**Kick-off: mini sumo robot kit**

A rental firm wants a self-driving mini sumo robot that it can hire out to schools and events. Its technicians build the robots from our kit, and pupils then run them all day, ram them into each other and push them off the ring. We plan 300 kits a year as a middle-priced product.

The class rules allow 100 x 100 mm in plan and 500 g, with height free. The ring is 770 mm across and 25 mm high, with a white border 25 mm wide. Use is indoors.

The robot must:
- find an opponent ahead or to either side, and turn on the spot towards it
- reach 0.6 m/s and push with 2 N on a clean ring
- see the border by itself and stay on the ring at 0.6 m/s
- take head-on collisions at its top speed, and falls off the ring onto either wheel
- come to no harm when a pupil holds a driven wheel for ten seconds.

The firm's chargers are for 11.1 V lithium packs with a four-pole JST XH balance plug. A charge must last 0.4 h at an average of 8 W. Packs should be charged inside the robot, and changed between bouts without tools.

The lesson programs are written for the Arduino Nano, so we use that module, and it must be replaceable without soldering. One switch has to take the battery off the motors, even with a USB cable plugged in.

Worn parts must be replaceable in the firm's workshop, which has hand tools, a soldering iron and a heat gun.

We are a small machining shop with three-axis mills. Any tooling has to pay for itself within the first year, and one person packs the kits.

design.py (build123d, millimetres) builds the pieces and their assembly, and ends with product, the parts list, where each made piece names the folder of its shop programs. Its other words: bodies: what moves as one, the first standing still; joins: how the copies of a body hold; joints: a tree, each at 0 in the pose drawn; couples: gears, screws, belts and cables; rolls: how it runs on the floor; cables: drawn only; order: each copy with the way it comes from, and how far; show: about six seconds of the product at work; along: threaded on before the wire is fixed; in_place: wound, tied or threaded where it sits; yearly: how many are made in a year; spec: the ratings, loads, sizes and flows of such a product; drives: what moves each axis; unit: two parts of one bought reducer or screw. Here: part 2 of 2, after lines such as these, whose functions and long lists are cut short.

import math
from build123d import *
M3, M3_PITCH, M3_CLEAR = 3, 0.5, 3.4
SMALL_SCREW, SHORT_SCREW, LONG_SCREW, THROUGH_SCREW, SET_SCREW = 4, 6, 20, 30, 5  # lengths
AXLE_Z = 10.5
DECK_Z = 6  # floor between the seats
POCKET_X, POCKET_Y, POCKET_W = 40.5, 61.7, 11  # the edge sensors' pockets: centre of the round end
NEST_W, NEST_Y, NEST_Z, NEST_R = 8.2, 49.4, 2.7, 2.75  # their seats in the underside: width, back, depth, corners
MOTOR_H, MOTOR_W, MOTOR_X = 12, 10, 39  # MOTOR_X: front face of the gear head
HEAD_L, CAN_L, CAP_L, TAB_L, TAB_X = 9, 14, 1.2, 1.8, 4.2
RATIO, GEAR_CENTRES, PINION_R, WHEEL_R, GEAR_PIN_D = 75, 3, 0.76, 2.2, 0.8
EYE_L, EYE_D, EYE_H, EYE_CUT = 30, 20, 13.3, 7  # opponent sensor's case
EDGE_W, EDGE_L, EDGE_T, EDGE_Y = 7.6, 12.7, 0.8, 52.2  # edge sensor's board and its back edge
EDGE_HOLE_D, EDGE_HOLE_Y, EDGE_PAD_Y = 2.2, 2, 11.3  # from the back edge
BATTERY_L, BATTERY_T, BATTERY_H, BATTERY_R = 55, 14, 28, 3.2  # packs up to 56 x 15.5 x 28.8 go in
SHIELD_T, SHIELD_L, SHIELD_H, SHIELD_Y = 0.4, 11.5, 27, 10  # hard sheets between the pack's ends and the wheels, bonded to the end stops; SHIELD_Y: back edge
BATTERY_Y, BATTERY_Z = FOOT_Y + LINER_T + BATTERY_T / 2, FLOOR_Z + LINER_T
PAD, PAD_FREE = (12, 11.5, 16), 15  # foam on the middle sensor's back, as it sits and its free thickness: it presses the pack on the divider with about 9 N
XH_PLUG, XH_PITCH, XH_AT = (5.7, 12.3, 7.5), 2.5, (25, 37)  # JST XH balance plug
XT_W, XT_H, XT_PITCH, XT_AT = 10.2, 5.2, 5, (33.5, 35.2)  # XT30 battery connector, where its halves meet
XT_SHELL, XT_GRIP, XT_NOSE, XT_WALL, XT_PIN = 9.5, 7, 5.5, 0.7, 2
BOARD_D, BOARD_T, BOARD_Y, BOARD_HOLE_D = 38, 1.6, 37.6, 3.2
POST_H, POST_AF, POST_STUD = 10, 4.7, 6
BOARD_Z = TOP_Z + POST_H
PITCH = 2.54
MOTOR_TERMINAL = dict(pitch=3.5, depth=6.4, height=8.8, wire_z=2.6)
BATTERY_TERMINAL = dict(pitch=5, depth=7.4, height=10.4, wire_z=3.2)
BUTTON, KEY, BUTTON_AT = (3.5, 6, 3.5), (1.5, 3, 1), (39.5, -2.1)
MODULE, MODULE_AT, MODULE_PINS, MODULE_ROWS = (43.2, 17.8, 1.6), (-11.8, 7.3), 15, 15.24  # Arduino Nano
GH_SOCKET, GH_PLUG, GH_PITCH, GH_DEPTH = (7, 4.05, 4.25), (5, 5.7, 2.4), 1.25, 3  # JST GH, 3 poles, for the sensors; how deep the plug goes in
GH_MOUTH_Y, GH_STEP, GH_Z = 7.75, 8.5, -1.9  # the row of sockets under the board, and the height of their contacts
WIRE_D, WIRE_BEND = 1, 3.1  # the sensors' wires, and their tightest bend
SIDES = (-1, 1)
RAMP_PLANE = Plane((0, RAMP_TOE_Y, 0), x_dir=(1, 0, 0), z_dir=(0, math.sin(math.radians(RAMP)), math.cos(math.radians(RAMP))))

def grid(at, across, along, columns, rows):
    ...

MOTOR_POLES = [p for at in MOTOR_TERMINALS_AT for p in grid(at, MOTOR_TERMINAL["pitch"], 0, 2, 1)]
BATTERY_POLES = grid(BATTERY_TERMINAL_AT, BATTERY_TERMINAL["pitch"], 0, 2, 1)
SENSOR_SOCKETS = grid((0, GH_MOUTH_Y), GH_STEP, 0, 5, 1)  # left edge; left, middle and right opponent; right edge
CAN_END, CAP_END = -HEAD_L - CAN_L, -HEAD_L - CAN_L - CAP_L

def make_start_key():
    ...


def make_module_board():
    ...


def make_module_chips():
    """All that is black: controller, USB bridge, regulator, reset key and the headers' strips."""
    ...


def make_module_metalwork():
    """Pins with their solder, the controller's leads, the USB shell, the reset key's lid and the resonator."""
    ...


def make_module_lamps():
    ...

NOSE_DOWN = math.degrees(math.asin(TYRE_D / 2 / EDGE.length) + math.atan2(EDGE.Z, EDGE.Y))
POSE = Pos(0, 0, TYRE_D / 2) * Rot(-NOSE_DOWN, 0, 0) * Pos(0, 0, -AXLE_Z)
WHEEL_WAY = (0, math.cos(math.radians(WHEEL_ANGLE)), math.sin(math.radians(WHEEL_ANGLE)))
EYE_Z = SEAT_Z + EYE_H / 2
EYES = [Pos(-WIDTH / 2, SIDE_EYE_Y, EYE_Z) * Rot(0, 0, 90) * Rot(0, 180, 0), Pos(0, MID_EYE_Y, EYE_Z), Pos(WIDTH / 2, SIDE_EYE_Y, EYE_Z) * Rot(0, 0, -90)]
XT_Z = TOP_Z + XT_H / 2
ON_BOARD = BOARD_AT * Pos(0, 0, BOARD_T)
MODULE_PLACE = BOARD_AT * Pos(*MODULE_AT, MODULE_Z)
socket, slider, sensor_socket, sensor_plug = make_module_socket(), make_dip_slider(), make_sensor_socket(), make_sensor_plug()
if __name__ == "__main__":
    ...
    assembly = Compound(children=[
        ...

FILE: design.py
        ON_BOARD * Pos(*BUTTON_AT, BUTTON[2]) * make_start_key(),  # Start key-1
        *[ON_BOARD * Pos(at) * socket for at in grid(MODULE_AT, 0, MODULE_ROWS, 1, 2)],  # Module socket
        MODULE_PLACE * make_module_board(),  # Module board-1
        MODULE_PLACE * make_module_chips(),  # Module chips-1
        MODULE_PLACE * make_module_metalwork(),  # Module metalwork-1
        MODULE_PLACE * make_module_lamps(),  # Module lamps-1
    ])


# ================================================================ product
def spot(*point):
    """A point of the chassis's frame, as the robot stands."""
    return [round(v, 3) for v in (POSE * Pos(*point)).position]


def way(*direction):
    return [round(v, 6) for v in Vector(*direction).normalized().rotate(Axis.X, -NOSE_DOWN)]


def copies(*names, k=1):
    return [f"{name}-{k}" for name in names]


def lead(colour, d, first, points, last):
    """A wire through the points; it starts and ends in the directions first and last."""
    p = [Vector(q) for q in points]
    ways = [first, *[(b - a).normalized() + (c - b).normalized() for a, b, c in zip(p, p[1:], p[2:])], last]
    if (p[-1] - p[-2]).get_angle(Vector(last)) < 1:  # a straight end, as in a terminal
        ways[-2] = last
    return {"d": d, "finish": f"{colour} plastic", "through": [["frame", spot(*q), way(*w)] for q, w in zip(p, ways)]}


def to_terminal(pole, terminal):
    x, y, z = pole[0], BOARD_Y + pole[1], BOARD_Z + BOARD_T + terminal["wire_z"]
    return [(x, y - terminal["depth"] / 2, z), (x, y, z)]


def motor_lead(colour, side, tab, pole, *points):
    start = (side * (MOTOR_X + CAP_END - TAB_L), 0, AXLE_Z + tab * TAB_X)
    return lead(colour, 1.2, (-side, 0, -0.3 * tab), [start, *[(side * x, y, z) for x, y, z in points], *to_terminal(MOTOR_POLES[pole], MOTOR_TERMINAL)], (0, 1, 0))


def side_by_side(k, points):
    """Wire k of a flat bundle, counted from its middle; each point has the direction in which the wires lie beside each other."""
    return [Vector(at) + Vector(across).normalized() * k * GH_PITCH for at, across in points]


def sensor_leads(socket, colours, corners, last_pitch=GH_PITCH, twist=0):
    """Ground, 5 V and signal side by side, from a sensor's plug round the corners; the sheath is left off"""
    x, y = SENSOR_SOCKETS[socket]
    plug = Vector(x, BOARD_Y + y + GH_DEPTH - GH_PLUG[1], BOARD_Z + GH_Z)
    p, across = [plug, Vector(x, corners[0][1], plug.Z), *map(Vector, corners)], Vector(X)
    path = [(plug, -Vector(Y), across * GH_PITCH)]
    for a, b, c in zip(p, p[1:], p[2:]):
        before, after = (b - a).normalized(), (c - b).normalized()
        turn, pivot = before.get_angle(after), before.cross(after).normalized()
        shares = (1 / 3, 2 / 3, 1) if twist and a is p[1] else ()  # the bundle turns by twist on its way down
        turned = [across.rotate(Axis((0, 0, 0), before), twist * share) for share in shares]
        across = turned[-1] if turned else across
        leg = (WIRE_BEND + GH_PITCH * across.cross(pivot).length) * math.tan(math.radians(turn / 2))
        start, end = path[-1][0], b - before * leg
        path += [(start + (end - start) * share, before, step * GH_PITCH) for share, step in zip(shares, turned[:-1])]
        path.append((end, before, across * GH_PITCH))
        across = across.rotate(Axis((0, 0, 0), pivot), turn)
        path.append((b + after * leg, after, across * GH_PITCH))
    path.append((p[-1], after, across * last_pitch))
    return [{"d": WIRE_D, "finish": f"{colour} plastic", "through": [["frame", spot(*(at + step * k)), way(*heading)] for at, heading, step in path]}
            for k, colour in enumerate(colours, -1)]


def opponent_leads(eye, *corners):
    """They reach the sensor square to its cut corner."""
    outlet = EYES[eye] * Pos((EYE_L - EYE_CUT) / 2, EYE_CUT / 2 - EYE_D) * Rot(0, 0, -45)
    return sensor_leads(eye + 1, ("blue", "brown", "black"), [*corners, (outlet * Pos(WIRE_BEND + 0.2, 0)).position, outlet.position])


def edge_leads(side):
    """Down to the deck, along it and through the slot to the inner edges of the sensor's pads.

    The sensor faces down, so the bundle makes half a turn: brown lands on GND, red on VIN and orange on OUT
    """
    lane, low, pads = 19, DECK_Z + 2, NEST_Z + WIRE_D / 2
    slant = math.degrees(math.atan2(lane - SENSOR_SOCKETS[-1][0], BOARD_Z + GH_Z - low))
    corners = [(lane, 30.5, low), (lane, 47, low), (POCKET_X, 47, low), (POCKET_X, 55.1, low), (POCKET_X, 59.8, pads), (POCKET_X, EDGE_Y + EDGE_PAD_Y, pads)]
    return sensor_leads(2 + 2 * side, ("brown", "red", "orange"), [(side * x, y, z) for x, y, z in corners], PITCH - 0.8, side * (180 + 2 * slant))


def pack_lead(colour, pole, *points):
    """From the pack to its plug, in a loop that lets the plug be drawn out to the right."""
    return lead(colour, 2.4, Y, [*points, (XT_AT[0] + pole * XT_PITCH / 2, XT_AT[1] + XT_GRIP, XT_Z)], (0, -1, 0))


def supply_lead(colour, pole, terminal_pole, *points):
    """From the battery's socket to the middle terminal."""
    return lead(colour, 2.4, (0, -1, 0), [(XT_AT[0] + pole * XT_PITCH / 2, XT_AT[1] - XT_SHELL, XT_Z), *points, *to_terminal(BATTERY_POLES[terminal_pole], BATTERY_TERMINAL)], Y)


def balance_lead(colour, k):
    """The plug is drawn out by its leads, over the right sensor, to charge the pack in place."""
    path = [((23, 13.4, BATTERY_Z + BATTERY_H), (1, 0, 0)), ((26, 11, 37), (1, 0, -0.8)), ((32.5, 10.6, 40.6), (0, 0, -1)), ((39.5, 11, 38), (-1, 0, -1)), ((42.8, 14.5, 32.4), (-1, 0.2, -0.3)),
            ((40.4, 21, 30.6), (-1, -0.5, 0)), ((35, 31, 30.6), (-1, -0.8, 0)), ((28.4, 36.4, 30.6), (-0.3, -1, 0)), ((XH_AT[0], XH_AT[1], 25), (0, -1, 0))]
    return lead(colour, 1.1, Z, [*side_by_side(k, path), (XH_AT[0], XH_AT[1] - k * XH_PITCH, DECK_Z + XH_PLUG[2] - 2)], (0, 0, -1))


X, Y, Z = (1, 0, 0), (0, 1, 0), (0, 0, 1)
GEARMOTOR = "N20 gearbox motor 6 V 400 rpm, brushed, spur 75:1, gear head 12 x 10, stall 0.13 N m at 1.6 A"
EYE = "MR45 infrared opponent sensor 5 V 15 mA, NPN"
EDGE_SENSOR = "QTR-1A reflectance edge sensor 5 V 17 mA"
NANO = "Arduino Nano V3 module 5 V"
GREEN = "#6fbf7f plastic"
UPWARD, DOWNWARD, LEFT, RIGHT, REAR, OFF_RAMP = way(0, 0, 1), way(0, 0, -1), [-1, 0, 0], [1, 0, 0], way(0, -1, 0), way(*RAMP_PLANE.z_dir)
NAMES, SENSORS = ("left", "right"), range(1, len(SENSOR_SOCKETS) + 1)
MOTOR_PARTS = ("Motor stator", "Motor end cap", "Motor rotor", "Gearbox frame", "Gearbox wheels", "Output shaft")
STANDOFF_THREADS = [{"male": True, "d": M3, "pitch": M3_PITCH, "from": [0, 0, 0], "to": [0, 0, -POST_STUD]},
                    {"male": False, "d": M3, "pitch": M3_PITCH, "from": [0, 0, POST_H], "to": [0, 0, POST_H - POST_STUD]}]

product = {
    "name": "Mini sumo robot",
    "yearly": 300,
    "pieces": {
        "Chassis": {"folder": "chassis", "material": "aluminium 6061-T6", "finish": "aluminium"},
        "Clamp strip": {"folder": "clamp_strip", "material": "aluminium 6061-T6", "finish": "aluminium"},
        "Blade": {"folder": "blade", "material": "stainless spring steel 301", "finish": "stainless steel"},
        "Hub": {"folder": "hub", "material": "aluminium 6061-T6", "finish": "aluminium"},
        "Tyre": {"folder": "tyre", "material": "silicone", "finish": "#f9541e plastic"},
        "Main board": {"folder": "main_board", "material": "FR4", "finish": "red mask"},
        "Pin guard": {"folder": "pin_guard", "material": "rubber EPDM", "finish": "black rubber"},
        "Motor stator": {"bought": GEARMOTOR, "material": "steel", "finish": "nickel", "grams": 3.4},
        "Motor end cap": {"bought": GEARMOTOR, "material": "PA6", "finish": "black plastic", "grams": 0.2},
        "Motor tab": {"bought": GEARMOTOR, "material": "brass", "finish": "brass"},
        "Motor rotor": {"bought": GEARMOTOR, "material": "steel", "finish": "copper", "grams": 2},
        "Gearbox frame": {"bought": GEARMOTOR, "material": "brass", "finish": "brass", "grams": 2.3},
        "Gearbox wheels": {"bought": GEARMOTOR, "material": "steel", "finish": "blackened steel", "grams": 0.6},
        "Output shaft": {"bought": GEARMOTOR, "material": "steel", "finish": "steel", "grams": 0.9},
        "Set screw": {"bought": f"ISO4026 M4x{SET_SCREW}"},
        "Pinch screw": {"bought": f"ISO7045 M3x{SHORT_SCREW}", "finish": "zinc steel"},
        "Clamp screw": {"bought": f"ISO7045 M3x{LONG_SCREW}", "finish": "zinc steel"},
        "Sensor screw": {"bought": f"ISO7045 M3x{LONG_SCREW}", "finish": "zinc steel"},
        "Edge sensor screw": {"bought": f"ISO7045 M2x{SMALL_SCREW}", "finish": "zinc steel"},
        "Front board screw": {"bought": f"ISO7045 M3x{SHORT_SCREW}", "finish": "zinc steel"},
        "Rear board screw": {"bought": f"ISO7045 M3x{THROUGH_SCREW}", "finish": "zinc steel"},
        "Standoff": {"bought": "hexagon standoff M3 x 10, male-female", "material": "brass", "finish": "brass", "grams": 1.5, "threads": STANDOFF_THREADS},
        "Spacer": {"bought": "hexagon spacer 3.2 x 10", "material": "brass", "finish": "brass", "grams": 1},
        "Opponent sensor": {"bought": EYE, "material": "ABS", "finish": "black plastic", "grams": 8.5},
        "Sensor window": {"bought": EYE, "material": "acrylic", "finish": "#3a3470 plastic", "grams": 0.2},
        "Edge sensor": {"bought": EDGE_SENSOR, "material": "FR4", "finish": "#b3242a plastic", "grams": 0.2},
        "Edge sensor optic": {"bought": EDGE_SENSOR, "material": "PC", "finish": "black plastic", "grams": 0.03},
        "Edge sensor sleeve": {"bought": "heat-shrink sleeve, polyolefin", "material": "TPE", "finish": "black rubber", "grams": 0.06},
        "Sensor socket": {"bought": "JST GH socket SM03B-GHS-TB, 3 poles 1 A", "material": "PA6", "finish": "#e8e0c8 plastic", "grams": 0.15},
        "Sensor plug": {"bought": "JST GH plug GHR-03V-S, 3 poles 1 A", "material": "PBT-GF30", "finish": "white plastic", "grams": 0.1},
        "Battery": {"bought": "LiPo battery 3S 11.1 V 0.45 Ah 25C", "material": "pouch cells", "finish": "#1c1c1e plastic", "grams": 42},
        "Bay liner": {"bought": "self-adhesive foam tape 1 mm", "material": "foam", "finish": "black rubber", "grams": 0.2},
        "End shield": {"bought": f"glass-epoxy sheet {SHIELD_T} mm, cut to {SHIELD_H} x {SHIELD_L}", "material": "FR4", "finish": "#d8cf9a plastic", "grams": 0.23},
        "Battery pad": {"bought": f"self-adhesive sponge, {PAD_FREE} thick when free", "material": "foam", "finish": "black rubber", "grams": 0.4},
        "Battery plug": {"bought": "XT30 plug, female, 15 A", "material": "PA6", "finish": "black plastic", "grams": 1},
        "Battery socket": {"bought": "XT30 plug, male, 15 A", "material": "PA6", "finish": "black plastic", "grams": 1},
        "Balance plug": {"bought": "JST XH plug, 4 poles", "material": "PA6", "finish": "white plastic", "grams": 0.4},
        "Motor terminal": {"bought": "screw terminal 2 poles 3.5 mm 10 A", "material": "PA6", "finish": GREEN, "grams": 0.4},
        "Motor terminal clamp": {"bought": "screw terminal 2 poles 3.5 mm 10 A", "material": "brass", "finish": "nickel", "grams": 0.25},
        "Battery terminal": {"bought": "screw terminal 2 poles 5 mm 16 A", "material": "PA6", "finish": GREEN, "grams": 0.8},
        "Battery terminal clamp": {"bought": "screw terminal 2 poles 5 mm 16 A", "material": "brass", "finish": "nickel", "grams": 0.6},
        "DIP switch": {"bought": "DIP switch 3 ways", "material": "PBT-GF30", "finish": "#d8403a plastic", "grams": 0.6},
        "DIP slider": {"bought": "DIP switch 3 ways", "material": "PA6", "finish": "white plastic", "grams": 0.01},
        "Slide switch": {"bought": "slide switch SPDT 30 V 0.5 A", "material": "PA6", "finish": "black plastic", "grams": 0.3},
        "Slide knob": {"bought": "slide switch SPDT 30 V 0.5 A", "material": "PA6", "finish": "#f0ead0 plastic", "grams": 0.01},
        "Slide lid": {"bought": "slide switch SPDT 30 V 0.5 A", "material": "steel", "finish": "nickel", "grams": 0.03},
        "Start lid": {"bought": "tactile switch 6 x 3.5", "material": "steel", "finish": "nickel", "grams": 0.03},
        "Start button": {"bought": "tactile switch 6 x 3.5", "material": "PA6", "finish": "#dcd8cc plastic", "grams": 0.15},
        "Start key": {"bought": "tactile switch 6 x 3.5", "material": "PA6", "finish": "white plastic", "grams": 0.01},
        "Module socket": {"bought": "socket strip 1 x 15, 2.54 mm", "material": "PBT-GF30", "finish": "black plastic", "grams": 1.2},
        "Module board": {"bought": NANO, "material": "FR4", "finish": "#2a4a8c plastic", "grams": 2.6},
        "Module chips": {"bought": NANO, "material": "PBT-GF30", "finish": "#2a2a2c plastic", "grams": 1.4},
        "Module metalwork": {"bought": NANO, "material": "brass", "finish": "nickel", "grams": 2.8},
        "Module lamps": {"bought": NANO, "material": "PC", "finish": "white plastic", "grams": 0.02},
    },
    "bodies": {
        "frame": [],
        **{f"{n} wheel": copies("Output shaft", "Hub", "Set screw", "Tyre", k=k) for k, n in enumerate(NAMES, 1)},
        **{f"{n} rotor": copies("Motor rotor", k=k) for k, n in enumerate(NAMES, 1)},
    },
    "joins": [
        ["Blade-1", "Chassis-1", "glue"],
        *[[f"End shield-{k}", "Chassis-1", "glue"] for k in (1, 2)],
        *[[f"Tyre-{k}", f"Hub-{k}", "press"] for k in (1, 2)],  # stretched on, and peeled off to reach the set screw
        *[[f"Edge sensor-{k}", f"Edge sensor sleeve-{k}", "press"] for k in (1, 2)],  # shrunk on
        ["Balance plug-1", "Chassis-1", "rests"],
        ["Bay liner-1", "Chassis-1", "glue"], ["Battery pad-1", "Opponent sensor-2", "glue"], ["Pin guard-1", "Main board-1", "glue"],  # self-adhesive
        ["Battery plug-1", "Battery socket-1", "press"], ["Battery socket-1", "Opponent sensor-3", "rests"],
        *[[f"Sensor socket-{k}", "Main board-1", "solder"] for k in SENSORS],
        *[[f"Sensor plug-{k}", f"Sensor socket-{k}", "press"] for k in SENSORS],  # spring contacts and a latch
        *[[f"Motor terminal clamp-{k}", "Main board-1", "solder"] for k in (1, 2, 3, 4)],
        *[[f"{part}-{k}", "Main board-1", "solder"] for part in ("Battery terminal clamp", "Module socket") for k in (1, 2)],
        *[[part, "Main board-1", "solder"] for part in copies("DIP switch", "Slide switch", "Start button")],
        *[["Module metalwork-1", f"Module socket-{k}", "press"] for k in (1, 2)],  # plugged into spring contacts
    ],
    "joints": [{"name": f"{n} {part}", "type": "hinge", "on": "frame", "moves": f"{n} {part}", "at": spot(s * x, 0, AXLE_Z), "axis": LEFT}
               for part, x in (("wheel", MOTOR_X), ("rotor", MOTOR_X - HEAD_L)) for s, n in zip(SIDES, NAMES)],
    "couples": [{"follows": f"{n} rotor", "drive": f"{n} wheel", "ratio": RATIO, "between": copies("Motor rotor", "Output shaft", k=k), "unit": True} for k, n in enumerate(NAMES, 1)],
    # The bridges' 1.6 A limit sets the peak from 6 V upward; below that the winding does
    "drives": [{"joint": f"{n} wheel", "by": copies("Motor stator", "Motor rotor", k=k), "rated": 0.03, "peak": 0.13, "speed": 2400} for k, n in enumerate(NAMES, 1)],
    "rolls": {"along": [0, 1, 0], "wheels": [[f"{n} wheel", f"Tyre-{k}"] for k, n in enumerate(NAMES, 1)]},
    # Rails
    #   11.1 V, 3.4 A peak: battery, XT30 plug, 18 AWG leads, middle terminal, 7 A fuse, reverse-polarity FET, main FET, both bridges and the converter
    #   5 V, 1 A (0.15 A drawn): converter and a diode that keeps USB out of it; module, gates and five sensors
    #   The main FET opens under 9.6 V (3.2 V a cell) and stays open up to 10.5 V
    # Motors (24 AWG leads; the channels' copper bears 3 A, and the bridges limit at 1.6 A, the motors' rated stall current)
    #   left: bridge U2 from D3 and D12, left terminal; right: bridge U3 from D11 and D13, right terminal
    # Sensors (ground, 5 V and signal; each has a keyed plug under the board, in parallel with its row of the field, and 25 of slack to lift the board)
    #   right edge A0, left edge A1, left opponent A2, middle A3, right A4
    # Stop: the slide switch opens the main FET and so takes the pack off the bridges, with or without USB; start button and referee's header on D10
    "cables": [
        motor_lead("white", -1, 1, 1, (8.5, 0.8, 13.2), (4.3, 4.2, 13.6), (3.4, 6.05, 18.2), (4.6, 6.05, 23.4), (9.6, 6, 28.4), (19.3, 6, 32.4), (27.6, 9.3, 35.2), (33.6, 14.8, 36.8)),
        motor_lead("black", -1, -1, 0, (8.6, 0.8, 8.7), (6, 4.4, 12.2), (5.6, 6.05, 16.6), (6.4, 6.05, 21.4), (11, 6, 26.5), (17.7, 6, 29.2), (26.4, 6.5, 32.6), (33.9, 10.4, 35.4), (38.5, 16, 37.3)),
        motor_lead("white", 1, 1, 3, (7.5, 0.8, 13.2), (2.7, 4, 13.6), (1.5, 6.05, 18.4), (2.2, 6.05, 24.2), (6, 6, 28.6), (12, 6, 30.8), (19, 6.2, 32), (26, 8, 33.6), (30.6, 11, 35.2), (33.8, 15.6, 35.6), (38, 18.4, 37.4)),
        motor_lead("black", 1, -1, 2, (8.4, 0.8, 8.7), (5, 4.4, 12.2), (4, 6.05, 16.8), (4.4, 6.05, 22), (7.4, 6, 26.4), (13.5, 6, 29.2), (20, 6, 30.5), (26, 6.6, 31.6), (29.8, 11, 33.4), (31.8, 15.6, 35.6), (35, 18.2, 37.5)),
        pack_lead("#f0492a", -1, (24.2, 24, XT_Z), (23.6, 31.5, 27), (18.6, 37.2, 27.5), (17, 44, 27), (23.4, 49.6, 26.5)),
        pack_lead("black", 1, (21.7, 24, XT_Z), (21.3, 30.6, 27), (16.4, 35.9, 27.5), (14.3, 44.8, 27.5), (22.8, 52.4, 26.5), (32.8, 49.4, XT_Z)),
        supply_lead("#f0492a", -1, 1, (33, 17.6, 27.3), (35.5, 13.1, 32.4), (33.6, 12.7, 38.2), (27.4, 12.8, 40.4), (20, 13, 39.6), (9, 13.3, 38.8), (-0.7, 12.2, 38.5)),
        supply_lead("black", 1, 0, (37.2, 19, 27.7), (38.6, 15.6, 32.8), (36.4, 15.6, 38.5), (30.6, 15.6, 40.6), (24, 15.8, 38), (18, 16, 35.6), (11, 15, 35.2), (1, 12, 35.2), (-6, 11.8, 36.4)),
        *[balance_lead(colour, k - 1.5) for k, colour in enumerate(("black", "black", "black", "red"))],
        *[core for s in SIDES for core in edge_leads(s)],
        *[core for s in SIDES for core in opponent_leads(1 + s, (s * GH_STEP, 27.4, 8.1), (s * 18.4, 27.4, 8.1), (s * 18.4, 27.4, EYE_Z), (s * 24, 27.4, EYE_Z))],
        *opponent_leads(1, (0, 31, 25.2), (0, 44, 25.2), (7, 44, 25.2), (13.8, 36.1, 25.2)),
    ],
    "order": [
        {"put": ["Chassis-1"]},
        *[{"put": [*copies(*MOTOR_PARTS, k=k), f"Motor tab-{2 * k - 1}", f"Motor tab-{2 * k}"], "from": UPWARD, "travel": 25} for k in (1, 2)],
        {"put": ["Pinch screw-1", "Pinch screw-2"], "from": REAR, "travel": 8},
        {"put": ["Clamp strip-1"], "from": UPWARD, "travel": 12},
        {"put": ["Clamp screw-1"], "from": UPWARD, "travel": 26},
        *[step for k in (1, 2) for step in (
            {"group": f"edge sensor {k}", "steps": [{"put": copies("Edge sensor", "Edge sensor optic", k=k)}, {"put": [f"Edge sensor sleeve-{k}"], "in_place": "wound"}]},  # slipped over and shrunk
            {"put": [f"@edge sensor {k}"], "from": DOWNWARD, "travel": 10})],
        {"put": ["Edge sensor screw-1", "Edge sensor screw-2"], "from": DOWNWARD, "travel": 8},
        {"put": ["Blade-1"], "from": OFF_RAMP, "travel": 25},
        {"put": ["End shield-1", "End shield-2"], "from": UPWARD, "travel": 25},
        {"put": ["Bay liner-1"], "from": UPWARD, "travel": 25},
        *[{"put": copies("Opponent sensor", "Sensor window", k=k), "from": UPWARD, "travel": 16} for k in (1, 2, 3)],
        {"put": ["Sensor screw-1", "Sensor screw-2"], "from": UPWARD, "travel": 22},
        {"put": ["Battery-1", "Balance plug-1"], "from": UPWARD, "travel": 26},  # it is charged in place; the board's four screws come out to change it
        {"put": ["Battery pad-1"], "from": UPWARD, "travel": 28},
        {"put": ["Standoff-1", "Standoff-2"], "from": UPWARD, "travel": 8},
        {"put": ["Spacer-1", "Spacer-2"], "from": UPWARD, "travel": 8},
        {"group": "board", "steps": [
            {"put": ["Main board-1"]},
            {"put": [f"Sensor socket-{k}" for k in SENSORS], "from": DOWNWARD, "travel": 6},
            {"put": copies("Start button", "Start key", "Start lid"), "from": UPWARD, "travel": 6},
            {"put": copies("Slide switch", "Slide knob", "Slide lid"), "from": UPWARD, "travel": 14},
            {"put": ["DIP switch-1", "DIP slider-1", "DIP slider-2", "DIP slider-3"], "from": UPWARD, "travel": 14},
            {"put": ["Module socket-1", "Module socket-2"], "from": UPWARD, "travel": 14},
            *[{"put": [f"Motor terminal-{k}", f"Motor terminal clamp-{2 * k - 1}", f"Motor terminal clamp-{2 * k}"], "from": UPWARD, "travel": 14} for k in (1, 2)],
            {"put": ["Battery terminal-1", "Battery terminal clamp-1", "Battery terminal clamp-2"], "from": UPWARD, "travel": 14},
            {"put": ["Pin guard-1"], "from": DOWNWARD, "travel": 6},
            {"put": [f"Sensor plug-{k}" for k in SENSORS], "from": REAR, "travel": 3.5}]},  # with the board held over the chassis
        {"put": ["@board"], "from": UPWARD, "travel": 10},
        {"put": ["Rear board screw-1", "Rear board screw-2", "Front board screw-1", "Front board screw-2"], "from": UPWARD, "travel": 32},
        {"put": copies("Module board", "Module chips", "Module metalwork", "Module lamps"), "from": UPWARD, "travel": 12},
        *[step for k, side in ((1, LEFT), (2, RIGHT)) for step in (
            {"put": [f"Hub-{k}"], "from": side, "travel": 22},
            {"put": [f"Set screw-{k}"], "from": way(*WHEEL_WAY), "travel": 14},
            {"put": [f"Tyre-{k}"], "from": side, "travel": 22})],
        {"group": "supply", "steps": [{"put": ["Battery socket-1"]}, {"put": ["Battery plug-1"], "from": way(0, 1, 0), "travel": 7}]},
        {"put": ["@supply"], "from": RIGHT, "travel": 25},  # joined last, and pushed in under the board
    ],
    "show": [
        {"light": True, "seconds": 0.6},
        {"move": {"roll": 40}, "seconds": 1},
        {"move": {"roll": 200}, "seconds": 1.2},
        {"move": {"roll": 60}, "seconds": 1.4},
        {"move": {"left wheel": 360, "right wheel": -360}, "seconds": 1.2},
        {"move": {"roll": 0}, "seconds": 0.8},
    ],
    "spec": {"size": [99, 99, None], "grams": 320, "volts": 11.1, "watts": 8, "run_hours": 0.4},  # mass, power and running time are estimates
}
